We need a walk-behind laser screed for plant-hire firms. They'll rent it to small flooring crews who can't justify a ride-on machine and still pull their slabs flat by hand. In one pass it has to strike off, vibrate and smooth fresh concrete over a 2.6 m strip, following a rotating laser on its own. Slabs are 50 to 200 mm thick, and the laser beam sits 1.5 to 1.7 m above them. Each end of the strike-off edge must correct by 40 mm up and down without the other. Count on 1 kN of concrete heaped against that edge, sometimes all at one end, and 20 kg sticking to the working end. The mixes want at least 1.8 kN of shaking force above 3,500 rpm.

It drives over reinforcing mesh and through wet concrete, where one wheel can stand 100 mm lower than the other. Travel speed is 18 m/min. One person must be able to move it with the working end off the ground and no more than 250 N on the grips. With the masts off, keep it to 285 kg, 3.6 m long and 3.1 m wide, so that it gets through site gates. The hire firms already service a 220 V, 2.8 kW petrol generator set and want that one on board: feet on 330 x 460 mm centres, 440 mm to the top of its frame. Their laser receivers clamp on a 45 mm mast. Crews will drive it from the grips or by radio, and one stop must kill everything.

We expect about 200 a year at a middling price. We're a welding and sheet-metal shop. There's no money for moulds or casting patterns at that volume, and we have only a few fitters, so it has to go together with hand tools.

---

**What the slab asks**

Three load cases rule the structure.

- Heap: 1 kN against the strike-off blade. All of it at one end gives 1 kN x 1.3 m = 1.3 kN m of yaw, which the whole arm must carry.
- Lifted head: about 65 kg, plus 20 kg of stuck concrete.
- Stalled lift: 1.3 times the actuator's rated force.

The 250 N limit on the grips is as hard as any of these. The grips are 1,335 mm behind the axle and the head's middle is 1,690 mm on the other side, so each kilogram on the head costs 9.81 x 1,690 / 1,335 = 12 N at the grips.

**Who goes first, and what moves**

| Choice | Taken | Rejected | Why it loses |
|---|---|---|---|
| Order of travel | body leads, head is pulled | head leads | leaves two ruts, 240 mm wide and up to 200 mm deep, in the finished slab |
| Wheels | two, steered by speed difference | four | a second pair with axles adds about 55 kg |
| Following the laser | blade alone, an actuator at each end | whole head on the lift | moves 85 kg instead of about 17 kg, and can't tilt the edge |
| Head frame | welded aluminium | steel | 10 kg more puts 124 N more on the grips, 320 N in all |

**Balancing the body against the head**

The generator lies across the tail, the cabinet over the axle. Six steel plates of 120 x 180 x 20 mm, 20 kg together, hang under the console. The centre of mass then lies an estimated 82 mm on the head's side of the axle. The float presses down with 326 x 82 / 1,690 = 16 kg, and carrying the head takes 326 x 9.81 x 82 / 1,335 = 196 N. Without the plates it would be about 380 N.

**Arm, top link and roll joint**

The arm is a ladder of two 6 mm S355 plates with three rungs, cranked over the blade. It turns on 20 mm pins in greased bronze bushes. A 25 x 2 mm top link holds the head's pitch.

The head rolls freely by 7 degrees each way on a 40 mm pin, so the body's tilt doesn't reach the blade. Over the 1,030 mm track that is 126 mm between the wheels. Yaw bends this pin to 1.3 kN m / 6,255 mm³ = 208 MPa, and 50 mm bar of S355, from which it is turned, yields at 335 MPa. The weld at its root, the arm and the head's welds still have to be worked out for all three load cases, with fatigue. For travel, an electric bolt with a 60 degree cone locks the roll. It catches 16.5 mm off centre and the stops allow 15.8 mm, so it finds its seat if the jigs hold the welded parts within 0.5 mm.

**Blade, masts and float**

Each blade end rides on a carrier with two parallel 120 mm links. The blade hangs on one pin at each carrier, one of them in a slot, so it can tilt, and both actuators together move either end alone. A spring ring presses each hanger on two pads with 2 kN, 40 mm above and below its pin, which keeps the masts upright without play up to 80 N m. A full heap at one end comes close to that, so it is to be tested. The masts stand on the blade, so the receivers measure what the actuators move.

The float carries the vibrator at mid span. Its weights give 0.0114 kg m x (419 rad/s)² = 2.0 kN at 4,000 rpm. Eight rubber mounts of 50 N/mm part float and frame: 400 N/mm on a reduced mass of 15 kg gives 26 Hz, well below the vibrator's 67 Hz.

**Does each drive have enough?**

| Axis | Needs | Has |
|---|---|---|
| Wheels, heap spread out | 1 kN heap + 0.2 x 3.04 kN rolling (assumed) = 1.6 kN | 2 x 300 N m / 0.33 m = 1.8 kN |
| Wheel speed | 18 m/min | 3,000 rpm / 300 = 10 rpm, 20.7 m/min |
| Arm lift | 1.08 kN m / 0.312 m = 3.5 kN | 6 kN |
| Blade end, 40 mm low, heap at that end | 85 N weight + 0.4 x 1.36 kN friction (assumed) + 0.35 x 1.36 kN from the sloping links = 1.1 kN | 1.25 kN at 16 mm/s, 1.6 kN at peak |

Each wheel has a 750 W servo, a planetary and a worm stage, and a stub axle in two 6207 bearings. The outer bearing sees 1.52 kN x 156.5 / 91 = 2.6 kN, against a static rating of about 15 kN. The lift's lever stays between 312 and 325 mm over its travel.

**Making 200 a year without moulds**

| Pieces | Material | Process | What it asks of the shape |
|---|---|---|---|
| Chassis tubes, top link | S235; S355 for the two front beams | saw, drill | square ends, vent holes |
| Cheeks, side plates, arm sides | S355 | laser; pin holes drilled or reamed after welding, gearbox seats bored | flat plates |
| Belly, console plates | S235 | laser, brake | few bends |
| Hood top and sides | DC01 | laser, brake | 0.8 mm sheet on bent edge tubes |
| Plates of head frame, carriers, hangers, bridges, saddle | 5052-H32 | laser, brake | 3 to 8 mm plate |
| Float, blade | 6063-T6 | extrusion | one constant section each |
| Roll pin, pivot tubes | S355 | turning | round steps |
| Axles, hinge pins | C45 | turning; axles ground | round steps |
| Bushes | phosphor bronze | turning | drawn in after coating |

Two extrusion dies are the only tooling beyond jigs and a bending former for the hood's edge tubes, and they serve about 1,000 m of profile a year. Generator, motors, gearboxes, wheels, actuators, vibrator, receivers and switchgear are bought.

**Power and cables**

2,800 W / 220 V gives 12.7 A. Power supplies (3.2 A), wheel amplifiers (4.6 A) and vibrator inverter (2.7 A) draw 10.5 A. Key, stop button and the radio's stop relay lie in series with one contactor's coil. Any of them cuts every drive and lets the wheel brakes fall in.

Apart from the earth lead, the cabinet's leads plug into its walls, and the eight kinds of plug don't fit each other's sockets. One conduit runs through the hood's slot to the head, and a spiral cable runs to each receiver.

**Building and servicing it**

Clinch nuts are set with the sheet-metal work. Frames are welded, bored and coated first, and screw pullers draw in bushes and bearings. Then come geared motors, axle units, generator, wired cabinet and console. The arm is pinned on, the finished head is pinned to it, and hood, wheels and masts follow. Six screws and the lamp's plug free the hood, which lifts straight off. A pinned tail wheel carries the body while the head is away.

**Check against the brief**

| Target | Verdict |
|---|---|
| 2.6 m strip | met: blade and float sole are 2,600 mm |
| Slabs 50 to 200 mm | met: the head lifts 298 mm and the belly clears at 235 mm; the raised castor hangs at 145 mm, and sleeve and cross tube leave it no room to hang higher, so a ball lock pin holds its stem and crews take it off without tools for thicker slabs; the foot that stays clears at 325 mm |
| 40 mm correction at each end | lifting met by estimate: 50 mm each way, and one end alone takes 32 mm at its own actuator and 8 mm at the other; with all of the heap at one end, lifting from 40 mm low takes 1.1 kN, 0.1 kN more than an actuator for 1 kN at 20 mm/s is rated for, so it is geared down to 1.25 kN at 16 mm/s; whether that is quick enough has to be tried on the laser; pushing down isn't shown: 0.4 x 1 kN of friction lifts the blade and the float carries only 16 kg, so what else holds the head down has to be worked out |
| Beam at 1.5 to 1.7 m | met: receiver centre sets from 1,385 mm to well above 1,820 mm |
| 1 kN heap | spread out: drive force isn't certain, as 1.6 of 1.8 kN leaves out mesh and the float's drag, and grip needs up to 1.6 / 3.04 = 0.53 friction in wet concrete, both to be tested; all at one end: missed, since one wheel would need 1.6 / 2 + 1.3 / 1.03 = 2.1 kN and has 0.9 kN, so the machine turns and the heap must be raked level; stronger drives won't help, as the tyre would need 2.1 / 1.52 = 1.4 friction, so will raking do for the buyer? |
| 1.8 kN above 3,500 rpm | met: 2.0 kN at 4,000 rpm |
| One wheel 100 mm lower | met: the roll joint allows 126 mm, and the chassis's low corner then lies 150 mm above the higher wheel's ground, so 150 + 100 = 250 mm above the lower wheel's, where the slab is at most 200 mm thick |
| 18 m/min | met on level ground without a heap: 20.7 m/min; above 10 m/min the supply no longer gives full torque, so with a full heap it is missed at about 11 m/min; 18 m/min would draw some 13.2 A, and the generator gives 12.7 A, so the buyer must say if the slower pace is enough |
| 250 N on the grips | met by estimate with a clean head (196 N), to be weighed; missed with 20 kg stuck on (about 440 N), so it is knocked off before travel until a detachable jockey wheel carries the head; its size, place and fixing have to be worked out and tested on mesh |
| 285 kg | missed: about 326 kg by estimate, or some 319 kg with the masts off, and a full tank adds 13 kg; 15 kg less on the head would free the 20 kg of trim plates too and leave 319 - 35 = 284 kg, so the jockey wheel's own weight and the fuel's must be saved as well; how has to be worked out, and the result weighed |
| 3.6 x 3.1 m | met: 3,223 x 2,781 mm |
| Generator, 45 mm mast | sizes met: feet on 330 x 460 mm, frame 440 mm high, upper mast 45 mm; the engine's cooling under the hood is to be tested |
| Grips or radio, one stop | controls met; stop partly missed: it cuts every drive, but the petrol engine runs on; both stops must also short its ignition until it stands still, yet let it start and run before the 24 V and the radio are up; that circuit has to be worked out |
| Hand-tool assembly | met: the units bolt together; clinch nuts need a press, so they are set with the sheet-metal work, and screw pullers draw in bushes and bearings; the hardest, the lock bush, sits at some 12 MPa and takes 0.15 (friction, assumed) x 12 MPa x 10,050 mm² = 18 kN, or 0.2 x 18 kN x 16 mm = 58 N m on an M16 screw |
| Middling price | not costed: bought parts, dies and shop hours have to be priced before release |

Three weak points remain. The worm drives can't be pushed, so a dead machine needs a crane, and cheeks and console plates have eyes for it; a release that frees the wheels by hand has to be worked out. The top link isn't parallel to the arm: going to a 200 mm slab pitches the head by 2.3 degrees, so the rod ends are reset for thick slabs. The float swings in itself between 38 and 52 Hz, by estimate, and the inverter skips that band.

The model that follows doesn't have the jockey wheel, the lighter build, the wheel release or the engine's stop circuit yet. It can't be released until they are worked out and made, the other open points above are settled, the tests are passed and the buyer has answered.

design.py (build123d, millimetres) builds the pieces and their assembly, and ends with product, the parts list, where each made piece names the folder of its shop programs. Part 1 of 5:

FILE: design.py
"""JJM-26 two-wheeled concrete laser screed.

x runs from the body to the head, y along the axle, z up; the origin lies on the floor under the axle.
Right is -y, as the operator sees it. Of a pair, copy 1 is the right one.
"""
from math import acos, atan2, cos, degrees, dist, pi, radians, sin, tan

from build123d import *


X, Y, Z = Vector(1, 0, 0), Vector(0, 1, 0), Vector(0, 0, 1)
SIDES = (-1, 1)
BASE = (Align.CENTER, Align.CENTER, Align.MIN)
TOP = (Align.CENTER, Align.CENTER, Align.MAX)

# ---- standard parts: across flats, head, nut, lock nut; washers as bore, outside, thickness
HEX = {6: (10, 4, 5.2, 7), 8: (13, 5.3, 6.8, 9.2), 10: (16, 6.4, 8.4, 11.4), 12: (18, 7.5, 10.8, 14.4), 16: (24, 10, 14.8, 19.6), 20: (30, 12.5, 18, 24)}
WASHER = {16: (17, 30, 3), 20: (21, 44, 8)}
WIDE_WASHER = (22, 60, 4)  # DIN 9021 M20
FLANGED = {8: (13, 8.1, 9.4, 17.9), 10: (15, 9.2, 11.4, 21.8), 12: (18, 11.5, 13.8, 26)}  # DIN 6921 bolts and DIN 6926 lock nuts: across flats, head, nut, flange
CLEAR = {3: 3.2, 4: 4.5, 5: 5.5, 6: 6.6, 8: 9, 12: 13}
CLINCH_HOLE, STANDOFF_HOLE, PRESS_NUT_HOLE = 6.4, 4.2, 10.5  # M5 clinch nut, M3 clinch standoff, M8 press nut
LEAD_IN, SQUEEZE = 0.5, 1.03  # rubber plugs and grips are squeezed by 3%
SLIP = 0.4  # play of a tube in a cut hole, before welding
MOUNT_D, MOUNT_H, MOUNT_STUD = 40, 20, 23  # rubber mount, M8 studs
PANEL_THREAD, PANEL_HOLE = 22, 22.3  # IEC 60947-5-1 panel devices

# ---- pivots: every small fork has the same gap; its bolt clamps a hollow pin between the plates, so that only the eye turns
FORK_GAP, FORK_T, HEAD_T = 36, 3, 4  # plates of steel on body and arm, of aluminium on the head
FORK_Y, HEAD_FORK_Y = (FORK_GAP + FORK_T) / 2, (FORK_GAP + HEAD_T) / 2
PIN_D, PIN_PLAY, PIN_HOLE, EYE_W = 16, 0.06, 10.2, 35
LINK_BUSH_D = 20
PRESS, CLOSING = {20: 0.06, 25: 0.07, 40: 0.08, 46: 0.09}, 0.05  # a bush's interference by its seat, and what its bore loses when it is pressed in
ARM_PIN_D, ARM_BUSH_D, PIVOT_TUBE_D, BUSH_FLANGE = 20, 25, 36, 3
ARM_PIN_HEAD, ARM_PIN_FLAT, KEEPER = (32, 6), 13, (12, 30, 6)  # a welded keeper lies along the head's flat

# ---- chassis
TUBE, TUBE_WALL, TUBE_R, BEAM_WALL, VENT_D = 30, 2, 4, 3, 4
FRAME_Y, REAR_X, FRONT_X = 333, -1025, 245
FRAME_IN, FRAME_OUT = FRAME_Y - TUBE / 2, FRAME_Y + TUBE / 2
LOWER_Z, MIDDLE_Z, UPPER_Z, BELLY_Z = 360, 560, 895, 235
LOWER_RAIL_END = -110
REAR_FACE, FRONT_FACE = REAR_X - TUBE / 2, FRONT_X + TUBE / 2
CASE_T, CASE_REAR, CASE_TOP, BELLY_T = 6, -200, 540, 1.2
CASE_IN = FRAME_IN - CASE_T
CASE_WINDOW_AT, CASE_WINDOW = (145, 462), (100, 96, 20)
LOWER_BEAM_W, BRACKET_Y, BRACKET_T = 50, 90, 5  # the brackets hold the ends of the arm's pivot tube
SLING_D, FRONT_SLING, REAR_SLING = 30, (425, 758), (-1122, 983)  # eyes for a crane and for lashing, in cheeks and console plates
ANGLE, ANGLE_T, BEARER_HOLE = 40, 3, 22
HOOD_SCREWS = [(REAR_X, 730), (REAR_X + 20, UPPER_Z), (FRONT_X, 495)]
RIVET_NUT_D = 9

# ---- hood
HOOD_T, HOOD_REAR, HOOD_NOSE, HOOD_TOP, HOOD_CREASE, HOOD_CHIN, NOSE_SLOPE = 0.8, -1050, 470, 970, 300, 518, 50
HOOD_IN = FRAME_OUT + 1
EDGE_D, EDGE_WALL, EDGE_BEND = 40, 1.5, 80
EDGE_Y = HOOD_IN - EDGE_D / 2
SKIRT_Z, SKIRT_CORNER, ARCH_X, ARCH_Z, ARCH_R = 462, 295, -640, 688, 110
SLOT_W, SLOT_DOWN = 130, 226  # the slot's round end is centred so far down the slope
LAMP_DOWN, TRIM_L = 135, 205
HATCH_X, HATCH_D = -780, 200  # over the fuel filler

# ---- console
CONSOLE_Y, CONSOLE_T, CONSOLE_FRONT, CONSOLE_REAR, CONSOLE_TOP, CONSOLE_FLOOR = 200, 4, -1085, -1365, 1110, 1010
CONSOLE_X, CONSOLE_L = (CONSOLE_FRONT + CONSOLE_REAR) / 2, CONSOLE_FRONT - CONSOLE_REAR
TRAY_T, TRAY_LIP, PANEL_T = 1.5, 24, 2
HANDLEBAR, HANDLEBAR_D, HANDLEBAR_WALL, HANDLEBAR_L, GRIP_L = (-1335, 1040), 22, 2, 660, 120
PANEL_SCREWS = [(i * (CONSOLE_L / 2 - 15), j * (CONSOLE_Y - 15)) for i in SIDES for j in SIDES]
RED_LAMPS, GREEN_LAMPS, KEY_AT, METER_AT, METER_D = [(92, -75), (92, -25)], [(92, 25), (92, 75)], (92, -135), (82, 140), 52
STOP_AT, KNOB_AT, DRAIN_AT, GLANDS = (10, 55), (10, 110), (-110, 0), [(105, -60), (105, 60)]
NODE_AT, NODE = (30, 0), (170, 60, 26)  # gathers the panel's leads
ROCKERS = [(10, y) for y in (-165, -115, -85, -55, -25, 5, 165)] + [(-70, y) for y in (-165, -130, 95, 130, 165)]
ROCKER_CUT = (37, 21)  # Carling V series
WEIGHT_AT, WEIGHT, WEIGHT_BOLT, WEIGHTS = (-1218, 895), (120, 180, 20), 60, 3  # trim weights, so many inside each console plate
BOX_AT, BOX_L, BOX_CABLE, BOX_HOLE, BOX_ASIDE = (-1108, 880), 130, -40, 20, -26  # outside the plates, breaker box on the left and radio receiver on the right
BREAKER_BOX, BREAKER_FLAP, BOX_WALL, RADIO = (90, 62), (72, 24), 3, (80, 40)
BREAKERS = {"leakage": (36, 82, 70, -9), "breaker": (18, 82, 70, 18)}  # width, length, height, place along the box's rail

# ---- wheels and their drives
AXLE_Z, TYRE_R, TYRE_W, TRACK, BEAD_R, RIM_R, RIM_HALF, TREAD_PITCHES, TREAD_DEPTH = 330, 330, 240, 1030, 203, 220, 100, 20, 17
CARCASS, RIM_T = 6, 1.6
AXLE_D, AXLE_COLLAR, AXLE_START, AXLE_END = 35, 42, 205, 568
BEARING_D, BEARING_W, BEARING_Y = 72, 17, (350, 441)  # 6207
JOURNAL_D, BEARING_SEAT = AXLE_D + 0.01, BEARING_D - 0.02  # k5 and N7
HOUSING_D, HOUSING_BORE, HOUSING_END, HOUSING_STEP = 82, 65, 470, 79
FLANGE_D, FLANGE_PCD, FLANGE_SCREWS, SPIGOT_D, SPIGOT_H, HOLLOW_SHAFT_L = 140, 115, 8, 95, 3, 120  # face of an NMRV 075 worm gearbox
FLANGE_T, PILOT, PILOT_PLAY = 9.5, 2.5, 0.05  # the gearbox's spigot and the flange's pilot share the side plate's bore
SEAL_Y, SEAL_W = 462, 8
HUB_Y, HUB_BOSS, HUB_FACE, HUB_END, HUB_D, HUB_T, HUB_PILOT, STUD_PCD, DISC_T = BEARING_Y[1] + BEARING_W, 50, 520, 532, 140, 10.5, 60, 110, 3
HUB_LAND, HUB_NOSE = 1.5, (46, 4)  # the flange's share of the wheel's pilot; the cone that opens the seal's lip
KEY_W, KEY_H, KEY_L, KEY_SEAT, KEY_Y = 10, 8, 50, 5, (255, 497)  # DIN 6885 A
KEYWAY_TOP = AXLE_D / 2 + 3.3
GEARBOX_W, GEARBOX_HALF, WORM_Z, MOTOR_FACE, WHEEL_RATIO = 112, 86, 75, -172, 300
GEARBOX_Y = CASE_IN - GEARBOX_W / 2
SERVO_W, SERVO_L, SERVO_PILOT, SERVO_PCD, SERVO_SHAFT = 80, 175, 70, 90, 19  # 750 W servo

# ---- tail wheel
SLEEVE, POST, TAIL_PIN_D, TAIL_PIN_Z, TAIL_FOOT_Z, TAIL_FOOT_T = 40, 35, 10, 460, 325, 16
TAIL_X, SLEEVE_Z, SLEEVE_TOP = REAR_FACE - SLEEVE / 2, LOWER_Z - TUBE / 2, MIDDLE_Z + TUBE / 2
CASTOR_H, CASTOR_R, CASTOR_TRAIL = 180, 75, 45
TAIL_FOOT_W, CASTOR_STEM_D, CASTOR_PIN_D, CASTOR_PIN_BALLS = 50, 16, 6, 6.8  # the pin lets crews take the castor off without tools
TAIL_DROP = TAIL_FOOT_Z - CASTOR_H
POST_Z, TAIL_STOP_Z = TAIL_FOOT_Z + TAIL_FOOT_T, SLEEVE_TOP + TAIL_DROP + 5

# ---- generator set and cabinet
GENERATOR_X, GENERATOR_FEET, GENERATOR_H = -780, (165, 230), 440
GENERATOR_Z = LOWER_Z + TUBE / 2 + MOUNT_H
CABINET_X, CABINET_L, CABINET_W, CABINET_H, CABINET_T, CABINET_LIP = -90, 480, 500, 220, 1.5, 24
SERVICE_GAP = -440  # between generator and cabinet, where the cables rise
CABINET_Z, CABINET_FEET, CABINET_FOOT_Y = CASE_TOP + MOUNT_H, (-80, 150), 200
PLATE_T, PLATE_Z = 5, CABINET_Z + CABINET_T + HEX[8][2]
DECK_Z = PLATE_Z + PLATE_T
SOCKET_H, FAN_H, FAN, FAN_T, FAN_HOLES, FILTER_T, LOUVRES = 180, 112, 120, 25, 105, 8, 12
REAR_SOCKETS = {"right motor": -160, "right encoder": -120, "left motor": -80, "left encoder": -40, "inlet": 110, "console": 170}
FRONT_SOCKETS = {"right receiver": -150, "head": -90, "lift": 90, "left receiver": 150, "lamp": 200}
# round connectors, no two kinds of which mate: shell thread, poles, volts, amperes, cable. Only the inlet has pins on the cabinet's side
PORTS = {"inlet": (24, 3, 250, 25, 10), "motor": (24, 6, 400, 15, 10), "head": (32, 16, 400, 15, 16), "console": (20, 7, 60, 5, 8), "lift": (20, 2, 60, 25, 8),
         "encoder": (16, 8, 60, 2, 7), "receiver": (16, 5, 60, 4, 4.5), "lamp": (16, 2, 60, 5, 5)}
GASKET_T, GASKET_W, LID_GAP = 3, 28, 2  # the foam is squeezed by a third, down to the spacers
WALL_EARTH, PLATE_EARTH, LID_EARTH = (30, 150), (-205, 180), (-150, 150)
LID_SCREWS = [(i * 180, j * (CABINET_W / 2 - 15)) for i in SIDES for j in SIDES]
# units that are screwed to the mounting plate: length, width, height, places
UNITS = {"amplifier": (160, 55, 150, [(-122, -150), (-122, -85)]), "supply": (215, 50, 115, [(98, -160)]), "control supply": (159, 30, 97, [(98, -115)]), "driver": (110, 30, 75, [(98, -77)]),
         "inverter": (128, 68, 115, [(-140, 10)]), "laser": (130, 80, 55, [(138, 15)]), "terminals": (170, 36, 28, [(35, 190)]), "duct": (400, 25, 60, [(0, -42)])}
EAR, EAR_T = 6, 3
RAIL_Y, RAIL_L, RAIL_H = 105, 400, 7.5  # EN 60715 top hat 35 x 7.5
# units on the rail: width, length, height, place along it
MODULES = {"filter": (45, 76, 50, -130), "contactor": (54, 78, 86, -60), "plc": (170, 90, 76, 85)}
BOARD_AT, BOARD_L, BOARD_W, BOARD_T, STANDOFF_L = (-1, 16), 112, 80, 1.6, 12
BOARD_TERMINALS = {"supply": (-40, -33), "lock": (-25.5, -33), "lamp": (4, -33), "brake": (21, -33), "run": (38, -33), "control": (0, 33)}
BOARD_HOLES = [(i * (BOARD_L / 2 - 4.5), j * (BOARD_W / 2 - 4.5)) for i in SIDES for j in SIDES]

# ---- arm, top link and lift; points are (x, z)
ARM_ROOT, ARM_KNEE, ARM_TIP = (370, 270), (1265, 490), (1540, 420)
ARM_HALF, ARM_T, ARM_DEPTH, ARM_DECK_T, ARM_SWING = 110, 6, 50, 2, 15
ARM_IN = ARM_HALF - ARM_T
ARM_RISE = degrees(atan2(ARM_KNEE[1] - ARM_ROOT[1], ARM_KNEE[0] - ARM_ROOT[0]))
ARM_FALL = degrees(atan2(ARM_TIP[1] - ARM_KNEE[1], ARM_TIP[0] - ARM_KNEE[0]))
PIVOT_TUBE_L = 2 * (ARM_IN - BUSH_FLANGE - 0.5)
RUNG_D, RUNG_WALL, RUNGS = 38, 2.5, (220, 480, 745)  # along the lower leg
LIFT_BASE, LIFT_ALONG, LIFT_ABOVE = (430, 590), 680, 12
LINK_ROOT, LINK_TIP, TOP_LINK_D, TOP_LINK_WALL = (440, 693), (1628, 772), 25, 2
TOP_LINK_L = dist(LINK_ROOT, LINK_TIP)
BALL_D, BALL_W, BALL_BORE, BALL_HOLE, INSERT_AT, INSERT_COLLAR, INSERT_L = 22, 16, 12, 12.2, 34, 6, 30  # ISO 12240-4 rod end M12

# ---- knuckle and roll joint
ROLL_Z, ROLL_SWING, ROLL_PIN_D, ROLL_BUSH_D, ROLL_BOSS_D, ROLL_BOSS_L = ARM_TIP[1], 7, 40, 46, 60, 107
KNUCKLE_X, KNUCKLE_T, KNUCKLE_WEB_Y, KNUCKLE_WEB_T = 1578, 12, 44, 4
ROLL_BOSS_X = KNUCKLE_X + KNUCKLE_T + BUSH_FLANGE
ROLL_PIN_L = KNUCKLE_T + ROLL_BOSS_L + 2 * BUSH_FLANGE + 0.5
ROLL_PLATE_X, ROLL_PLATE_Z, ROLL_PLATE_T, FLOOR_Z, FLOOR_T = (1597, 1683), (360, 560), 6, 365, 3
ROLL_BACK = ROLL_PLATE_X[1] + ROLL_PLATE_T
# the lock's cone catches 16.5 off centre, and the roll's stops allow 15.8: it finds its seat from anywhere, draws the head level, and is too steep to jam
LOCK_Y, LOCK_D, LOCK_TIP, LOCK_CONE, LOCK_SHANK, LOCK_STROKE, LOCK_SCREW = 130, 36, 3, 30, 50, 30, 38
LOCK_BUSH_D, LOCK_BUSH_L, LOCK_GUIDE_D, LOCK_SEAT_D, LOCK_FLANGE_T, LOCK_NOSE, LOCK_ROD_THREAD = 40, 80, 48, 44, 8, 14, 12
LOCK_X = KNUCKLE_X + KNUCKLE_T + LOCK_STROKE  # the foot of the cone, withdrawn
HEAD_EARTH = (85, 490)
STOP_PIN_D, STOP_PIN_L = 16, 28
JUNCTION_Z, JUNCTION, SENSOR_Y, SENSOR = 508, (90, 60, 40), -100, (50, 40, 22)

# ---- head frame, of welded aluminium like the rest of the head, so that the body can balance it
TOWER_HALF, TOWER_KNEE, TOWER_LEAN, TOWER_BEND, TOWER_FRONT, TOWER_REAR, TOWER_FOOT, TOWER_NECK = 190, 405, 30, 8, 1566, 1748, 160, 76
FRONT_TUBE, FRONT_TUBE_D, REAR_TUBE, REAR_TUBE_D, HEAD_TUBE_WALL = (1600, 215), 50, (1825, 195), 38, 3
UPRIGHT_Y, UPRIGHT_FRONT, UPRIGHT_REAR, UPRIGHT_HEEL, UPRIGHT_CROWN = 755, 1507, 1856, (1660, 232), (1592, 595)
HEAD_TUBE_L = 2 * (UPRIGHT_Y + FORK_GAP / 2 + HEAD_T + 6)
STRIP_L, FOOT_FRONT, FOOT_W, FOOT_T = 170, 1545, 130, 5
TIES_Y, LINK_TIE_AT, JACK_CABLE, CONDUIT = (370, 550), 93, 7, 16  # the link's tie lies so far from its tip
MOUNTS_X, MOUNTS_Y = (1645, 1770), 45

# ---- float and vibrator
FLOAT_L, FLOAT_MITRE, FLOAT_WALL, FLOAT_LIP, FLOAT_DECK, FLOAT_END_T = 2600, 30, 2.8, 3, 38, 1.5
FLOAT_FRONT, FLOAT_SOLE, FLOAT_WEB, FLOAT_REAR, FLOAT_TAIL, FRONT_LIP, REAR_LIP = 1562, 1590, 1690, 1805, 1835, 78, 92
LIP_ROOT_R, HOLLOW_R = 6, 2  # the lips carry the vibrator: their roots and the hollows' corners are rounded against fatigue
BRIDGE_TOP, BRIDGE_T, BRIDGE_BEND, SADDLE_W, FRONT_BOLT_Z, REAR_BOLT_Z = 110, 6, 9, 300, 61, 75
BRIDGE_BOLTS, SADDLE_BOLTS = (-40, 40), (-120, 0, 120)
SOFT_MOUNT_D, SOFT_MOUNT_H, SOFT_MOUNT_STUD = 30, 30, 20
FOOT_Z = BRIDGE_TOP + SOFT_MOUNT_H
FLAP_BOLTS, FLAP_BAR_T, FLAP_T, FLAP_MARGIN, FLAP_TIP = (1245, 1318, 1378), 4, 1, 12, (1855, 4)
FLAP_Y = (FLAP_BOLTS[1] + FLAP_BOLTS[2]) / 2
VIBRATOR_X, VIBRATOR_AXIS, VIBRATOR_HALF, VIBRATOR_FOOT_T, VIBRATOR_BOLTS = 1716, 105, 62, 18, (68, 55)

# ---- blade and its guides
BLADE_X, BLADE_L, BLADE_Z, BLADE_H, BLADE_T, BLADE_BOX, BLADE_BOX_Z = 1280, 2600, 15, 185, 3, 32, (68, 135)
BLADE_BACK, BLADE_MID = BLADE_X + BLADE_BOX, BLADE_Z + BLADE_H / 2
WING_T, WING_REACH, WING_BOLTS_Y, WING_BOLTS_Z = 4, 88, (1220, 1275), 73
BLADE_TRAVEL, LINK_L, LINK_T, LINK_X, LINK_Z = 50, 120, 10, 1525, (255, 175)
JACK_TOP, JACK_EYE = (1455, 570), (1455, 305)
HANGER_T, HANGER_PIN_Z, HANGER_BOLTS, HANGER_BOLT_Z = 8, 167, (-65, 75), 101
# a spring ring presses each hanger with 2 kN on two pads, one above the other: it may roll and yaw on them, but pitches only from 80 N m on
PAD_D, PAD_T, PAD_Z, PAD_HOLE = 14, 3, 40, 8
RING_D, RING_FREE, RING_FITTED, HANGER_PIN_HEAD = 36, 10, 8.5, 4
SPACER_D, SPACER_HOLE = 14, 14.5  # keeps a hanger bolt from crushing the blade's box
CARRIER_X, CARRIER_T, CARRIER_HALF, CARRIER_Z = BLADE_BACK + HANGER_T + PAD_T, 8, 28, (113, 221)

# ---- masts
MAST_X, MAST_Y, MAST_Z, MAST_D, MAST_WALL, MAST_L = 1510, 950, 140, 38, 2, 1160
UPPER_MAST_D, UPPER_MAST_WALL, MAST_TOP = 45, 2, 2100  # top
MAST_POST, MAST_POST_WALL, MAST_POST_Z, SHELF_T, CLAMP_PLATE_T, GUSSET = 40, 3, (100, 455), 6, 8, (120, 190)
PIPE_CLAMP_Z, PIPE_CLAMP_L, PIPE_CLAMP_W, PIPE_CLAMP_H, PIPE_CLAMP_BOLTS, COVER_T = 435, 71, 30, 58, 52, 3  # DIN 3015-1 group 5
MAST_POST_Y = MAST_Y - PIPE_CLAMP_H / 2 - CLAMP_PLATE_T - MAST_POST / 2
COLLAR_Z, COLLAR_H, COLLAR_D, COLLAR_LUG, COLLAR_REACH, COLLAR_SLIT, COLLAR_SCREW, COLLAR_BLEND = 885, 70, 60, 26, 52, 2, 40, 9
COLLAR_SCREW_Z, COLLAR_HINGE = (COLLAR_H / 4, COLLAR_H * 3 / 4), 10  # the cross slit ends so far from the mast's axis
MAST_PLAY = 0.2  # drawn tube in the open collar
MAST_TRAVEL = (PIPE_CLAMP_Z + PIPE_CLAMP_W / 2 - COLLAR_Z, MAST_Z + MAST_L - COLLAR_Z + 5)  # down to the pipe clamp, and up and off
UPPER_MAST_Z = COLLAR_Z + (COLLAR_H + COLLAR_SLIT) / 2
RECEIVER_Z, RECEIVER_H, RECEIVER_OFF = 1680, 280, 88


def toward(point, length, angle, aside=0):
    """The point that lies length along a line at angle from point, and aside to its left."""
    a = radians(angle)
    return point[0] + length * cos(a) - aside * sin(a), point[1] + length * sin(a) + aside * cos(a)


LIFT_EYE = toward(ARM_ROOT, LIFT_ALONG, ARM_RISE, LIFT_ABOVE)
HOOD_KNEE = (HOOD_NOSE, HOOD_TOP - (HOOD_NOSE - HOOD_CREASE) * tan(radians(NOSE_SLOPE)))
HOOD_LINE = [(HOOD_REAR, HOOD_TOP), (HOOD_CREASE, HOOD_TOP), HOOD_KNEE, (HOOD_NOSE, HOOD_CHIN)]

# electric cylinders; gears are the pitch radii of pinion, idler wheel, idler pinion and screw wheel
LIFT = dict(length=dist(LIFT_BASE, LIFT_EYE), eye=18, box=(35, 100), half=40, gears=(7, 26, 9, 30), motor=(76, 140), tube=(52, 25, 470), rod=30, nut=195, screw=20, lead=4)
JACK = dict(length=dist(JACK_TOP, JACK_EYE), eye=13, box=(22, 52), half=24, gears=(4, 15, 4, 20), motor=(38, 78), tube=(40, 12, 192), rod=20, nut=106, screw=12, lead=3)


# ================================================================ sketches and placings
def less(point, datum):
    return (point[0] - datum[0], point[1] - datum[1], *point[2:])


def outline(corners, datum=(0, 0)):
    """A face through corners (u, v) or (u, v, radius), measured from datum."""
    spots = [Vector(*less(c, datum)[:2]) for c in corners]
    runs, edges = [], []
    for k, spot in enumerate(spots):
        radius = corners[k][2] if len(corners[k]) > 2 else 0
        back, on = (spots[k - 1] - spot).normalized(), (spots[(k + 1) % len(spots)] - spot).normalized()
        half = radians(back.get_angle(on)) / 2
        runs.append((spot + back * radius / tan(half), spot + on * radius / tan(half)))
        if radius:
            edges.append(Edge.make_three_point_arc(runs[-1][0], spot + (back + on).normalized() * radius * (1 / sin(half) - 1), runs[-1][1]))
    edges += [Edge.make_line(runs[k - 1][1], run[0]) for k, run in enumerate(runs) if (runs[k - 1][1] - run[0]).length > 1e-6]
    face = Face(Wire.combine(edges)[0])
    return face if face.normal_at().Z > 0 else -face


def beside(line, gap):
    """The corners of the line that runs gap to the left of line."""
    ways = [degrees(atan2(b[1] - a[1], b[0] - a[0])) for a, b in zip(line, line[1:])]
    turns = [0, *((b - a + 180) % 360 - 180 for a, b in zip(ways, ways[1:])), 0]
    return [(*toward(p, -gap * tan(radians(turn / 2)), way, gap), turn) for p, way, turn in zip(line, [ways[0], *ways], turns)]


def folded(line, t, r, datum=(0, 0)):
    """The section of a sheet, t thick, whose middle follows line; r is the inner radius, or one for each bend."""
    radii = [0, *(r if isinstance(r, list) else [r] * (len(line) - 2)), 0]
    skins = [[(u, v, radius and radius + t * (turn * side < 0)) for (u, v, turn), radius in zip(beside(line, side * t / 2), radii)] for side in (1, -1)]
    return outline(skins[0] + skins[1][::-1], datum)


def stepped(outside, inside=(), start=0):
    """The half section, on XZ, of a turned piece whose steps are (diameter, length)."""
    def stairs(steps):
        z, corners = start, []
        for d, length in steps:
            corners += [(d / 2, z), (d / 2, z + length)]
            z += length
        return corners
    return Plane.XZ * outline(stairs(outside) + stairs(inside or [(0, sum(s[1] for s in outside))])[::-1])


def rims(part, *heights):
    """The round edges of a turned piece at its two ends, or at the heights given."""
    box = part.bounding_box()
    return [e for e in part.edges().filter_by(GeomType.CIRCLE) if any(abs(e.arc_center.Z - z) < 1e-3 for z in heights or (box.min.Z, box.max.Z))]


def aim(point, way, x=None):
    """Puts a piece's origin at point, its z along way."""
    return Plane(origin=point, z_dir=way, x_dir=x or (Y if abs(Vector(way).X) > 0.9 else X - Vector(way) * Vector(way).X)).location


def at(point, y=0):
    return Vector(point[0], y, point[1])


def upright(datum, y=0):
    """Stands a piece drawn in (x, z) about datum upright at y."""
    return aim(at(datum, y), -Y, X)


def across(x, y, z, side=1):
    """Stands a piece drawn in (y, z) across the machine; side -1 turns it over."""
    return aim((x, y, z), X * side, Y * side)


def round_about(pcd, count, start=0):
    return [toward((0, 0), pcd / 2, start + 360 * k / count) for k in range(count)]


def slope_plane(down):
    """The hood's sloping outer face, down from its crease; x runs downhill."""
    hill = Vector(cos(radians(NOSE_SLOPE)), 0, -sin(radians(NOSE_SLOPE)))
    return Plane(origin=at(HOOD_LINE[1]) + hill * down, x_dir=hill, z_dir=hill.cross(Y))


def edge_line():
    """The middle of the hood's edge tubes, which the side panels follow."""
    return [p[:2] for p in beside(HOOD_LINE, -HOOD_T - EDGE_D / 2)]


# ================================================================ stock sections
def square_tube(size, length, holes=(), through=(), wall=TUBE_WALL, depth=None):
    """Along z. holes: (z, diameter) in the +x wall; through: (z, diameter, plane) in both walls."""
    with BuildPart() as tube:
        with BuildSketch():
            RectangleRounded(size, depth or size, TUBE_R)
            RectangleRounded(size - 2 * wall, (depth or size) - 2 * wall, TUBE_R - wall, mode=Mode.SUBTRACT)
        extrude(amount=length)
        for z, d in holes:
            with Locations(Plane.YZ.shift_origin((0, 0, z))):
                Cylinder(d / 2, size, align=BASE, mode=Mode.SUBTRACT)
        for z, d, plane in through:
            with Locations(plane.shift_origin((0, 0, z))):
                Cylinder(d / 2, 2 * size, mode=Mode.SUBTRACT)
    return tube.part


def round_tube(d, wall, length):
    with BuildPart() as tube:
        with BuildSketch():
            Circle(d / 2)
            Circle(d / 2 - wall, mode=Mode.SUBTRACT)
        extrude(amount=length)
    return tube.part


def bearer(half, hole_y, hole, earth=False):
    """An angle with its corner on z; in its x leg two holes for rubber mounts, and one for an earth bolt."""
    with BuildPart() as angle:
        with BuildSketch():
            Rectangle(ANGLE, ANGLE_T, align=Align.MIN)
            Rectangle(ANGLE_T, ANGLE, align=Align.MIN)
        extrude(amount=half, both=True)
        with Locations(Plane.XZ), Locations(*[(BEARER_HOLE, s * hole_y) for s in SIDES]):
            Cylinder(hole / 2, 4 * ANGLE_T, mode=Mode.SUBTRACT)
        if earth:
            with Locations(aim((BEARER_HOLE, 0, 0), Y)):
                Cylinder(CLEAR[6] / 2, 4 * ANGLE_T, mode=Mode.SUBTRACT)
    return angle.part


# ================================================================ chassis
def make_upper_rail():
    return square_tube(TUBE, FRONT_FACE - REAR_FACE, [(HOOD_SCREWS[1][0] - REAR_FACE, RIVET_NUT_D)])


def make_lower_rail():
    return square_tube(TUBE, LOWER_RAIL_END - REAR_FACE - TUBE)


def make_rear_post():
    return square_tube(TUBE, UPPER_Z - LOWER_Z, [(HOOD_SCREWS[0][1] - LOWER_Z + TUBE / 2, RIVET_NUT_D)])


def make_front_post():
    return square_tube(TUBE, UPPER_Z - TUBE / 2 - BELLY_Z, [(HOOD_SCREWS[2][1] - BELLY_Z, RIVET_NUT_D)])


def make_cross_tube():
    return square_tube(TUBE, 2 * FRAME_IN, [(FRAME_IN / 2, VENT_D)])


def make_middle_post():
    """Ties the upper rail to the gear case"""
    return square_tube(TUBE, UPPER_Z - LOWER_Z - TUBE, [(UPPER_Z - MIDDLE_Z, VENT_D)])


def make_front_beam():
    """Carries the top of the cheeks."""
    return square_tube(TUBE, 2 * FRAME_IN, [(FRAME_IN / 2, VENT_D)], wall=BEAM_WALL)


def make_lower_beam():
    """Carries the arm's pivot, and with the belly behind it takes the head's yaw"""
    return square_tube(TUBE, 2 * CASE_IN, [(CASE_IN / 2, VENT_D)], wall=BEAM_WALL, depth=LOWER_BEAM_W)


def make_generator_bearer():
    return bearer(FRAME_IN, GENERATOR_FEET[1], CLEAR[8])


def make_cabinet_bearer():
    return bearer(CASE_IN, CABINET_FOOT_Y, PRESS_NUT_HOLE, earth=True)


def make_side_plate():
    """Side of the gear case, about the axle."""
    with BuildPart() as plate:
        with BuildSketch():
            add(outline([(CASE_REAR, 320, 10), (-110, BELLY_Z, 10), (FRONT_FACE, BELLY_Z), (FRONT_FACE, CASE_TOP, 3), (CASE_REAR, CASE_TOP, 3)], (0, AXLE_Z)))
            Circle(SPIGOT_D / 2, mode=Mode.SUBTRACT)
            with Locations(*round_about(FLANGE_PCD, FLANGE_SCREWS)):
                Circle(CLEAR[8] / 2, mode=Mode.SUBTRACT)
            with Locations(less(CASE_WINDOW_AT, (0, AXLE_Z))):
                RectangleRounded(*CASE_WINDOW, mode=Mode.SUBTRACT)
        extrude(amount=CASE_T / 2, both=True)
    return plate.part


def make_belly():
    """Floor and front wall of the gear case."""
    x, z = FRONT_FACE - LOWER_BEAM_W - BELLY_T / 2, BELLY_Z + BELLY_T / 2
    with BuildPart() as sheet:
        extrude(folded([(-100, z), (x, z), (x, CASE_TOP)], BELLY_T, BELLY_T, (0, BELLY_Z)), CASE_IN, both=True)
    return sheet.part


def make_cheek():
    """One of the two plates that carry the arm, the lift actuator and the top link; about the arm's pivot."""
    top = UPPER_Z + TUBE / 2
    with BuildPart() as plate:
        with BuildSketch():
            add(outline([(FRONT_FACE, BELLY_Z), (ARM_ROOT[0] + 36, BELLY_Z, 34), (ARM_ROOT[0] + 36, 292, 30), (335, 390, 60), (335, 520, 40), (LIFT_BASE[0] + 20, LIFT_BASE[1] - 12, 20),
                         (LINK_ROOT[0] + 20, FRONT_SLING[1] + 34, 32), (315, 800, 50), (290, top, 8), (FRONT_FACE, top)], ARM_ROOT))
            Circle((PIVOT_TUBE_D + SLIP) / 2, mode=Mode.SUBTRACT)
            for point, d in ((LIFT_BASE, PIN_HOLE), (LINK_ROOT, BALL_HOLE), (FRONT_SLING, SLING_D)):
                with Locations(less(point, ARM_ROOT)):
                    Circle(d / 2, mode=Mode.SUBTRACT)
            with Locations(less((335, 650), ARM_ROOT)):
                SlotOverall(110, 66, rotation=90, mode=Mode.SUBTRACT)
        extrude(amount=FORK_T / 2, both=True)
    return plate.part


def make_pivot_bracket():
    """Lies on the front and the top of the lower beam, and rings one end of the pivot tube; about the arm's pivot."""
    top, back, ring = BELLY_Z + TUBE, FRONT_FACE - LOWER_BEAM_W + 8, 30
    with BuildPart() as plate:
        with BuildSketch():
            add(outline([(FRONT_FACE, BELLY_Z), (ARM_ROOT[0] + ring, ARM_ROOT[1] - ring, ring - 1), (ARM_ROOT[0] + ring, ARM_ROOT[1] + ring, ring - 1), (FRONT_FACE, top + 26, 30),
                         (back, top + 8, 3), (back, top), (FRONT_FACE, top)], ARM_ROOT))
            Circle((PIVOT_TUBE_D + SLIP) / 2, mode=Mode.SUBTRACT)
        extrude(amount=BRACKET_T / 2, both=True)
    return plate.part


def make_pivot_tube():
    """Takes a bush at each end; one tube in the chassis, one in the knuckle."""
    with BuildPart() as tube:
        revolve(stepped([(PIVOT_TUBE_D, PIVOT_TUBE_L)], [(ARM_BUSH_D, PIVOT_TUBE_L)]), Axis.Z)
        chamfer(rims(tube.part), LEAD_IN)
        with Locations(aim((0, 0, PIVOT_TUBE_L / 2), X)):
            Cylinder(6 / 2, PIVOT_TUBE_D, align=BASE, mode=Mode.SUBTRACT)  # M6 for a grease nipple
    return tube.part


def make_tail_sleeve():
    return square_tube(SLEEVE, SLEEVE_TOP - SLEEVE_Z, through=[(TAIL_PIN_Z - SLEEVE_Z, TAIL_PIN_D + 0.2, Plane.YZ)])


def make_tail_post():
    settings = [(TAIL_PIN_Z - POST_Z + drop, TAIL_PIN_D + 0.2, Plane.YZ) for drop in (0, TAIL_DROP)]
    return square_tube(POST, TAIL_STOP_Z - POST_Z + 20, through=[*settings, (TAIL_STOP_Z - POST_Z, CLEAR[6], Plane.XZ)])


def make_tail_foot():
    with BuildPart() as foot:
        with BuildSketch():
            RectangleRounded(TAIL_FOOT_W, TAIL_FOOT_W, 6)
            Circle((CASTOR_STEM_D + 0.2) / 2, mode=Mode.SUBTRACT)
        extrude(amount=TAIL_FOOT_T)
        with Locations(aim((0, 0, TAIL_FOOT_T / 2), X)):
            Cylinder((CASTOR_PIN_D + 0.1) / 2, 2 * TAIL_FOOT_W, mode=Mode.SUBTRACT)
    return foot.part


# ================================================================ console
def weight_bolts():
    return [(WEIGHT_AT[0], WEIGHT_AT[1] + s * WEIGHT_BOLT) for s in SIDES]


def case_screws():
    """Breaker box or radio receiver on a console plate, as (x, z)."""
    return [(BOX_AT[0], BOX_AT[1] + s * (BOX_L / 2 + EAR)) for s in SIDES]


def make_console_plate():
    """Carries the console and the trim weights from the rear cross tubes; about the handlebar."""
    front, foot = CONSOLE_FRONT + 6, MIDDLE_Z - TUBE / 2
    back, low = WEIGHT_AT[0] - WEIGHT[0] / 2 - 4, WEIGHT_AT[1] - WEIGHT[1] / 2 - 4
    with BuildPart() as plate:
        with BuildSketch():
            add(outline([(REAR_FACE, foot), (REAR_FACE, UPPER_Z + 20, 3), (front, UPPER_Z + 45, 10), (front, CONSOLE_TOP, 6), (CONSOLE_REAR - 2, CONSOLE_TOP, 6),
                         (CONSOLE_REAR - 2, CONSOLE_FLOOR - 6, 12), (back, 995, 20), (back, low, 12), (-1125, low - 15, 50), (-1075, foot, 8)], HANDLEBAR))
            Circle((HANDLEBAR_D + SLIP) / 2, mode=Mode.SUBTRACT)
            for points, d in ((weight_bolts(), CLEAR[12]), (case_screws(), 4), ([(BOX_AT[0], BOX_AT[1] + BOX_CABLE)], BOX_HOLE), ([REAR_SLING], SLING_D)):  # 4: M4
                with Locations(*[less(p, HANDLEBAR) for p in points]):
                    Circle(d / 2, mode=Mode.SUBTRACT)
        extrude(amount=CONSOLE_T / 2, both=True)
    return plate.part


def make_trim_weight():
    with BuildPart() as weight:
        with BuildSketch():
            RectangleRounded(*WEIGHT[:2], 10)
            with GridLocations(0, 2 * WEIGHT_BOLT, 1, 2):
                Circle(CLEAR[12] / 2, mode=Mode.SUBTRACT)
        extrude(amount=WEIGHT[2] / 2, both=True)
    return weight.part


def node_screws():
    return [(NODE_AT[0], NODE_AT[1] + s * (NODE[0] / 2 + EAR)) for s in SIDES]


def make_console_tray():
    half, low, high = (CONSOLE_L - TRAY_T) / 2, TRAY_T / 2, CONSOLE_TOP - PANEL_T - CONSOLE_FLOOR - TRAY_T / 2
    lip = CONSOLE_L / 2 - TRAY_LIP
    with BuildPart() as tray:
        extrude(Plane.XZ * folded([(-lip, high), (-half, high), (-half, low), (half, low), (half, high), (lip, high)], TRAY_T, TRAY_T), CONSOLE_Y, both=True)
        with Locations(*[(x, y, high) for x, y in PANEL_SCREWS], *[(x, y, low) for x, y in node_screws()]):
            Cylinder(CLINCH_HOLE / 2, 2 * TRAY_T, mode=Mode.SUBTRACT)
        with Locations(*GLANDS):
            Cylinder(16.3 / 2, 4 * TRAY_T, mode=Mode.SUBTRACT)
        with Locations(DRAIN_AT):
            Cylinder(VENT_D / 2, 4 * TRAY_T, mode=Mode.SUBTRACT)
    return tray.part


def make_console_panel():
    with BuildPart() as panel:
        with BuildSketch():
            RectangleRounded(CONSOLE_L, 2 * CONSOLE_Y - 2, 3)
            with Locations(*PANEL_SCREWS):
                Circle(CLEAR[5] / 2, mode=Mode.SUBTRACT)
            with Locations(*RED_LAMPS, *GREEN_LAMPS, KEY_AT, STOP_AT, KNOB_AT):
                Circle(PANEL_HOLE / 2, mode=Mode.SUBTRACT)
            with Locations(METER_AT):
                Circle(METER_D / 2, mode=Mode.SUBTRACT)
            with Locations(*ROCKERS):
                Rectangle(*ROCKER_CUT, mode=Mode.SUBTRACT)
        extrude(amount=-PANEL_T)
    return panel.part


def make_handlebar():
    return round_tube(HANDLEBAR_D, HANDLEBAR_WALL, HANDLEBAR_L)


# ================================================================ hood, about its upper crease
def make_hood_top():
    datum = HOOD_LINE[1]
    line = [p[:2] for p in beside(HOOD_LINE, -HOOD_T / 2)]
    lip_x, to_own = HOOD_REAR - 2.5 * HOOD_T, Pos(-at(datum))
    with BuildPart() as top:
        extrude(Plane.XZ * folded(line, HOOD_T, EDGE_BEND + EDGE_D / 2, datum), EDGE_Y, both=True)
        extrude(Plane.XZ * folded([(lip_x, HOOD_TOP - 22), (lip_x, line[0][1]), (HOOD_REAR + 10, line[0][1])], HOOD_T, HOOD_T, datum), EDGE_Y - EDGE_D / 2, both=True)
        with Locations(to_own * slope_plane(SLOT_DOWN).location):
            Cylinder(SLOT_W / 2, 40, mode=Mode.SUBTRACT)
            Box(400, SLOT_W, 600, align=(Align.MIN, Align.CENTER, Align.CENTER), mode=Mode.SUBTRACT)
        with Locations(to_own * slope_plane(LAMP_DOWN).location):
            Cylinder(10.5 / 2, 10, mode=Mode.SUBTRACT)
        with Locations((HATCH_X - datum[0], 0, 0)):
            Cylinder(HATCH_D / 2, 10, mode=Mode.SUBTRACT)
    return top.part


def make_hood_side():
    rear, crease, knee, chin = edge_line()
    with BuildPart() as panel:
        with BuildSketch():
            add(outline([(*rear, 4), (*crease, EDGE_BEND), (*knee, EDGE_BEND), (*chin, 8), (SKIRT_CORNER, SKIRT_Z, 30), (ARCH_X, SKIRT_Z, 20), (ARCH_X, ARCH_Z, ARCH_R), (HOOD_REAR, ARCH_Z, 10)], HOOD_LINE[1]))
            with Locations(*[less(p, HOOD_LINE[1]) for p in HOOD_SCREWS]):
                Circle(CLEAR[6] / 2, mode=Mode.SUBTRACT)
        extrude(amount=HOOD_T / 2, both=True)
    return panel.part


def make_hood_edge():
    """The bent tube that rounds the hood's long edge."""
    with BuildPart() as tube:
        with BuildLine() as path:
            FilletPolyline(*[less(p, HOOD_LINE[1]) for p in edge_line()], radius=EDGE_BEND)
        with BuildSketch(Plane(origin=less(edge_line()[0], HOOD_LINE[1]), z_dir=X)):
            Circle(EDGE_D / 2)
            Circle(EDGE_D / 2 - EDGE_WALL, mode=Mode.SUBTRACT)
        sweep(path=path.line)
    return tube.part


# ================================================================ cabinet, about the middle of its floor
def ports():
    """Each of the cabinet's sockets: its kind, its wall (-1 is the rear one) and its y."""
    return [(name.split()[-1], s, y) for s, wall in zip(SIDES, (REAR_SOCKETS, FRONT_SOCKETS)) for name, y in wall.items()]


def make_cabinet():
    """The corners are welded shut after folding; the seams are left open here"""
    t, long, wide = CABINET_T, CABINET_L / 2, CABINET_W / 2
    lip, side, end, high = wide - CABINET_LIP, wide - t / 2, long - t / 2, CABINET_H - t / 2
    with BuildPart() as box:
        extrude(Plane.XZ * folded([(-end, CABINET_H), (-end, t / 2), (end, t / 2), (end, CABINET_H)], t, t), wide - 2 * t, both=True)
        extrude(Plane.YZ * folded([(-lip, high), (-side, high), (-side, t / 2), (side, t / 2), (side, high), (lip, high)], t, t), long - 2 * t, both=True)
        with Locations(*[(0, s * side, CABINET_H / 2) for s in SIDES]):
            Box(CABINET_L, t, CABINET_H - 8 * t)  # the sides close the corners
        with Locations(*[(x, s * CABINET_FOOT_Y) for x in CABINET_FEET for s in SIDES]):
            Cylinder(CLEAR[8] / 2, 4 * t, mode=Mode.SUBTRACT)
        with Locations(*[(x, y, high) for x, y in LID_SCREWS]):
            Cylinder(CLINCH_HOLE / 2, 2 * t, mode=Mode.SUBTRACT)
        for kind, s, y in ports():
            with Locations(aim((s * end, y, SOCKET_H), X)):
                Cylinder((PORTS[kind][0] + 0.3) / 2, 2 * t, mode=Mode.SUBTRACT)
        with Locations(aim((-end, *WALL_EARTH), X)):
            Cylinder(CLEAR[6] / 2, 2 * t, mode=Mode.SUBTRACT)
        with BuildSketch(Plane.XZ.shift_origin((0, 0, FAN_H))):
            with GridLocations(FAN_HOLES, FAN_HOLES, 2, 2):
                Circle(CLEAR[4] / 2)
            with GridLocations(0, 8, 1, LOUVRES):
                SlotOverall(FAN - 26, 5)
        extrude(amount=CABINET_W, both=True, mode=Mode.SUBTRACT)
    return box.part


def make_cabinet_lid():
    t, skirt = CABINET_T, -16
    long, wide = CABINET_L / 2 + 2 * t, CABINET_W / 2 + 2 * t
    with BuildPart() as lid:
        for plane, half, other in ((Plane.XZ, long, wide), (Plane.YZ, wide, long)):
            extrude(plane * folded([(-half, skirt), (-half, t / 2), (half, t / 2), (half, skirt)], t, t), other - 1.5 * t, both=True)
        with Locations(*LID_SCREWS):
            Cylinder(CLEAR[5] / 2, 4 * t, mode=Mode.SUBTRACT)
        with Locations(LID_EARTH):
            Cylinder(CLEAR[6] / 2, 4 * t, mode=Mode.SUBTRACT)
    return lid.part


def make_lid_gasket():
    with BuildPart() as gasket:
        with BuildSketch():
            RectangleRounded(CABINET_L + 1, CABINET_W + 1, 1)
            RectangleRounded(CABINET_L - 2 * GASKET_W, CABINET_W - 2 * GASKET_W, 10, mode=Mode.SUBTRACT)
            with Locations(*LID_SCREWS):
                Circle(16 / 2, mode=Mode.SUBTRACT)
        extrude(amount=-GASKET_T)
    return gasket.part


def unit_screws():
    return [(x + s * (length / 2 + EAR), y) for length, _, _, places in UNITS.values() for x, y in places for s in SIDES]


def rail_screws():
    return [(s * (RAIL_L / 2 - 10), RAIL_Y) for s in SIDES]


def standoffs():
    return [(BOARD_AT[0] + x, BOARD_AT[1] + y) for x, y in BOARD_HOLES]


def make_mounting_plate():
    with BuildPart() as plate:
        with BuildSketch():
            RectangleRounded(CABINET_L - 32, CABINET_W - 56, 8)
            with Locations(*[(x, s * CABINET_FOOT_Y) for x in CABINET_FEET for s in SIDES]):
                Circle(CLEAR[8] / 2, mode=Mode.SUBTRACT)
            with Locations(*unit_screws(), *rail_screws(), PLATE_EARTH):
                Circle(4 / 2, mode=Mode.SUBTRACT)  # M4
            with Locations(*standoffs()):
                Circle(STANDOFF_HOLE / 2, mode=Mode.SUBTRACT)
        extrude(amount=PLATE_T)
    return plate.part


def make_relay_board():
    with BuildPart() as board:
        with BuildSketch():
            Rectangle(BOARD_L, BOARD_W)
            with Locations(*BOARD_HOLES):
                Circle(CLEAR[3] / 2, mode=Mode.SUBTRACT)
        extrude(amount=BOARD_T)
    return board.part


# ================================================================ axle unit; z runs outward, keys lie at +x
def make_axle():
    collar, shoulder = GEARBOX_Y + HOLLOW_SHAFT_L / 2 + 1, HUB_END - 2
    with BuildPart() as axle:
        revolve(stepped([(AXLE_D - PIN_PLAY, collar - AXLE_START), (AXLE_COLLAR, BEARING_Y[0] - collar), (JOURNAL_D, HUB_Y - BEARING_Y[0]), (AXLE_D - PIN_PLAY, shoulder - HUB_Y),
                         (16.4, 6), (20, AXLE_END - shoulder - 6)]), Axis.Z)
        chamfer(rims(axle.part), 1)
        with BuildSketch(Plane.YZ.offset(AXLE_D / 2 - KEY_SEAT)):
            with Locations(*[(0, y - AXLE_START) for y in KEY_Y]):
                SlotOverall(KEY_L, KEY_W, rotation=90)
        extrude(amount=KEY_H, mode=Mode.SUBTRACT)
    return axle.part


def make_axle_tube():
    inner = BEARING_Y[0] + BEARING_W
    with BuildPart() as tube:
        revolve(stepped([(HOUSING_STEP, FLANGE_T), (HOUSING_D, HOUSING_END - FRAME_IN - FLANGE_T)],
                        [(BEARING_D + 1, BEARING_Y[0] - 2 - FRAME_IN), (BEARING_SEAT, BEARING_W + 2), (HOUSING_BORE, BEARING_Y[1] - inner), (BEARING_SEAT, HOUSING_END - BEARING_Y[1])]), Axis.Z)
        chamfer(rims(tube.part), LEAD_IN)
    return tube.part


def make_axle_flange():
    """z runs inward, toward the pilot."""
    with BuildPart() as flange:
        revolve(stepped([(FLANGE_D, FLANGE_T), (SPIGOT_D - PILOT_PLAY, PILOT)], [(HOUSING_STEP + SLIP, FLANGE_T + PILOT)]), Axis.Z)
        chamfer(max(rims(flange.part, FLANGE_T + PILOT), key=lambda rim: rim.radius), LEAD_IN)
        with Locations(*round_about(FLANGE_PCD, FLANGE_SCREWS)):
            Cylinder(CLEAR[8] / 2, FLANGE_T, align=BASE, mode=Mode.SUBTRACT)
    return flange.part


def make_bearing_spacer():
    length = BEARING_Y[1] - BEARING_Y[0] - BEARING_W
    with BuildPart() as spacer:
        revolve(stepped([(AXLE_COLLAR, length)], [(AXLE_D + 0.5, length)]), Axis.Z)
        chamfer(rims(spacer.part), LEAD_IN)
    return spacer.part


def make_hub():
    (nose, cone), shoulder, length = HUB_NOSE, HUB_FACE + HUB_LAND - HUB_Y, HUB_END - HUB_Y
    bore, boss, pilot = AXLE_D / 2, HUB_BOSS / 2, (HUB_PILOT - 0.2) / 2
    with BuildPart() as hub:
        revolve(Plane.XZ * outline([(bore, 0), (nose / 2, 0), (boss, cone), (boss, shoulder), (pilot, shoulder), (pilot, length), (bore, length)]), Axis.Z)
        chamfer([rim for rim in rims(hub.part) if abs(rim.radius - nose / 2) > 0.1], LEAD_IN)
        Box(KEYWAY_TOP, KEY_W, length, align=(Align.MIN, Align.CENTER, Align.MIN), mode=Mode.SUBTRACT)
    return hub.part


def make_hub_flange():
    with BuildPart() as flange:
        revolve(stepped([(HUB_D, HUB_T), (HUB_PILOT - 0.2, HUB_LAND)], [(HUB_BOSS + SLIP, HUB_T + HUB_LAND)]), Axis.Z)
        with Locations(*round_about(STUD_PCD, 4, 45)):
            Cylinder(12 / 2, HUB_T, align=BASE, mode=Mode.SUBTRACT)  # M12
    return flange.part


# ================================================================ pins and bushes
def headed_pin(head, shank, thread, relief, seat=0):
    """head, shank, thread and relief as (diameter, length); seat centres the washer; z = 0 under the head."""
    with BuildPart() as pin:
        revolve(stepped([head, shank, *[(thread[0], seat)] * (seat > 0), relief, (thread[0], thread[1] - relief[1] - seat)], start=-head[1]), Axis.Z)
        chamfer(rims(pin.part), 1)
    return pin.part


def make_link_pin():
    with BuildPart() as pin:
        revolve(stepped([(PIN_D - PIN_PLAY, FORK_GAP)], [(PIN_HOLE, FORK_GAP)], -FORK_GAP / 2), Axis.Z)
        chamfer(rims(pin.part), 0.3)
    return pin.part


def make_arm_pin():
    with BuildPart() as pin:
        add(headed_pin(ARM_PIN_HEAD, (ARM_PIN_D - PIN_PLAY, 2 * ARM_HALF + 0.5), (16, 27), (13, 3), 2))
        with Locations((ARM_PIN_FLAT, 0)):
            Box(ARM_PIN_HEAD[0], *[ARM_PIN_HEAD[0]] * 2, align=(Align.MIN, Align.CENTER, Align.CENTER), mode=Mode.SUBTRACT)
    return pin.part


def make_pin_keeper():
    with BuildPart() as keeper:
        with BuildSketch():
            RectangleRounded(*KEEPER[:2], 2)
        extrude(amount=-KEEPER[2])
    return keeper.part


def make_roll_pin():
    return headed_pin((48, 5), (ROLL_PIN_D - PIN_PLAY, ROLL_PIN_L), (20, 34), (16.4, 4), 2)


def make_hanger_pin():
    """Hollow; its bolt clamps it to the carrier, and its length sets the spring ring's squeeze. z = 0 under the head."""
    length = RING_FITTED + HANGER_T + PAD_T
    with BuildPart() as pin:
        revolve(stepped([(RING_D, HANGER_PIN_HEAD), (PIN_D - PIN_PLAY, length)], [(PIN_HOLE, HANGER_PIN_HEAD + length)], -HANGER_PIN_HEAD), Axis.Z)
        chamfer(rims(pin.part), 0.3)
    return pin.part


def make_hanger_pad():
    with BuildPart() as pad:
        revolve(stepped([(PAD_D, PAD_T), (PAD_HOLE + 0.08, CARRIER_T - 1)], start=-PAD_T), Axis.Z)
        chamfer(rims(pad.part), LEAD_IN)
    return pad.part


def flanged_bush(bore, seat, length):
    with BuildPart() as bush:
        revolve(stepped([(seat + 9, BUSH_FLANGE), (seat + PRESS[seat], length)], [(bore + CLOSING, length + BUSH_FLANGE)], -BUSH_FLANGE), Axis.Z)
        chamfer(rims(bush.part), LEAD_IN)
    return bush.part


def make_arm_bush():
    return flanged_bush(ARM_PIN_D, ARM_BUSH_D, 25)


def make_roll_bush():
    return flanged_bush(ROLL_PIN_D, ROLL_BUSH_D, 25)


def plain_bush(bore, seat, length):
    with BuildPart() as bush:
        revolve(stepped([(seat + PRESS[seat], length)], [(bore + CLOSING, length)], -length / 2), Axis.Z)
        chamfer(rims(bush.part), LEAD_IN)
    return bush.part


def make_link_bush():
    return plain_bush(PIN_D, LINK_BUSH_D, EYE_W)


def make_lock_bush():
    return plain_bush(LOCK_D, LOCK_BUSH_D, LOCK_BUSH_L)

# ================================================================ arm and top link
def make_arm_side():
    with BuildPart() as plate:
        with BuildSketch():
            add(folded([ARM_ROOT, ARM_KNEE, ARM_TIP], ARM_DEPTH, 20, ARM_ROOT))
            with Locations((0, 0), less(ARM_TIP, ARM_ROOT)):
                Circle(30)
                Circle(ARM_PIN_D / 2, mode=Mode.SUBTRACT)
        extrude(amount=ARM_T / 2, both=True)
    return plate.part


def make_arm_deck():
    """Closes the arm over its knee, just under the edges of the sides; about the knee."""
    rise, drop = ARM_DEPTH / 2 - 7, dist(ARM_KNEE, ARM_TIP) - 50
    line = [p[:2] for p in beside([toward(ARM_KNEE, -140, ARM_RISE), ARM_KNEE, toward(ARM_KNEE, drop, ARM_FALL)], rise)]
    with BuildPart() as deck:
        extrude(Plane.XZ * folded(line, ARM_DECK_T, 40, ARM_KNEE), ARM_IN, both=True)
        fall = at(toward((0, 0), 1, ARM_FALL))
        with BuildSketch(Plane(origin=at(toward((0, 0), drop - 62, ARM_FALL, rise)), x_dir=Y, z_dir=fall.cross(Y))):
            SlotOverall(140, 70)
        extrude(amount=ARM_DECK_T, both=True, mode=Mode.SUBTRACT)
    return deck.part


def make_arm_rung():
    with BuildPart() as rung:
        add(round_tube(RUNG_D, RUNG_WALL, 2 * ARM_IN))
        with Locations(Plane.YZ.shift_origin((0, 0, ARM_IN / 2))):
            Cylinder(VENT_D / 2, RUNG_D, align=BASE, mode=Mode.SUBTRACT)
    return rung.part


def make_lift_lug():
    """Rings the third rung and takes the lift actuator's rod; about the rung."""
    eye = less(LIFT_EYE, toward(ARM_ROOT, RUNGS[2], ARM_RISE))
    reach, way = dist(eye, (0, 0)), degrees(atan2(eye[1], eye[0]))
    with BuildPart() as lug:
        with BuildSketch():
            add(outline([(*toward((0, 0), along, way, s * half), r) for along, s, half, r in ((-28, 1, 32, 24), (-28, -1, 32, 24), (reach + 17, -1, 17, 16), (reach + 17, 1, 17, 16))]))
            Circle((RUNG_D + SLIP) / 2, mode=Mode.SUBTRACT)
            with Locations(eye):
                Circle(PIN_HOLE / 2, mode=Mode.SUBTRACT)
        extrude(amount=FORK_T / 2, both=True)
    return lug.part


def make_top_link():
    return round_tube(TOP_LINK_D, TOP_LINK_WALL, TOP_LINK_L - 2 * (INSERT_AT + INSERT_COLLAR))


def make_link_insert():
    with BuildPart() as insert:
        revolve(stepped([(TOP_LINK_D, INSERT_COLLAR), (TOP_LINK_D - 2 * TOP_LINK_WALL - SLIP, INSERT_L - INSERT_COLLAR)], [(12, INSERT_L)]), Axis.Z)  # M12
        chamfer([e for e in rims(insert.part) if e.radius > 8], LEAD_IN)
    return insert.part
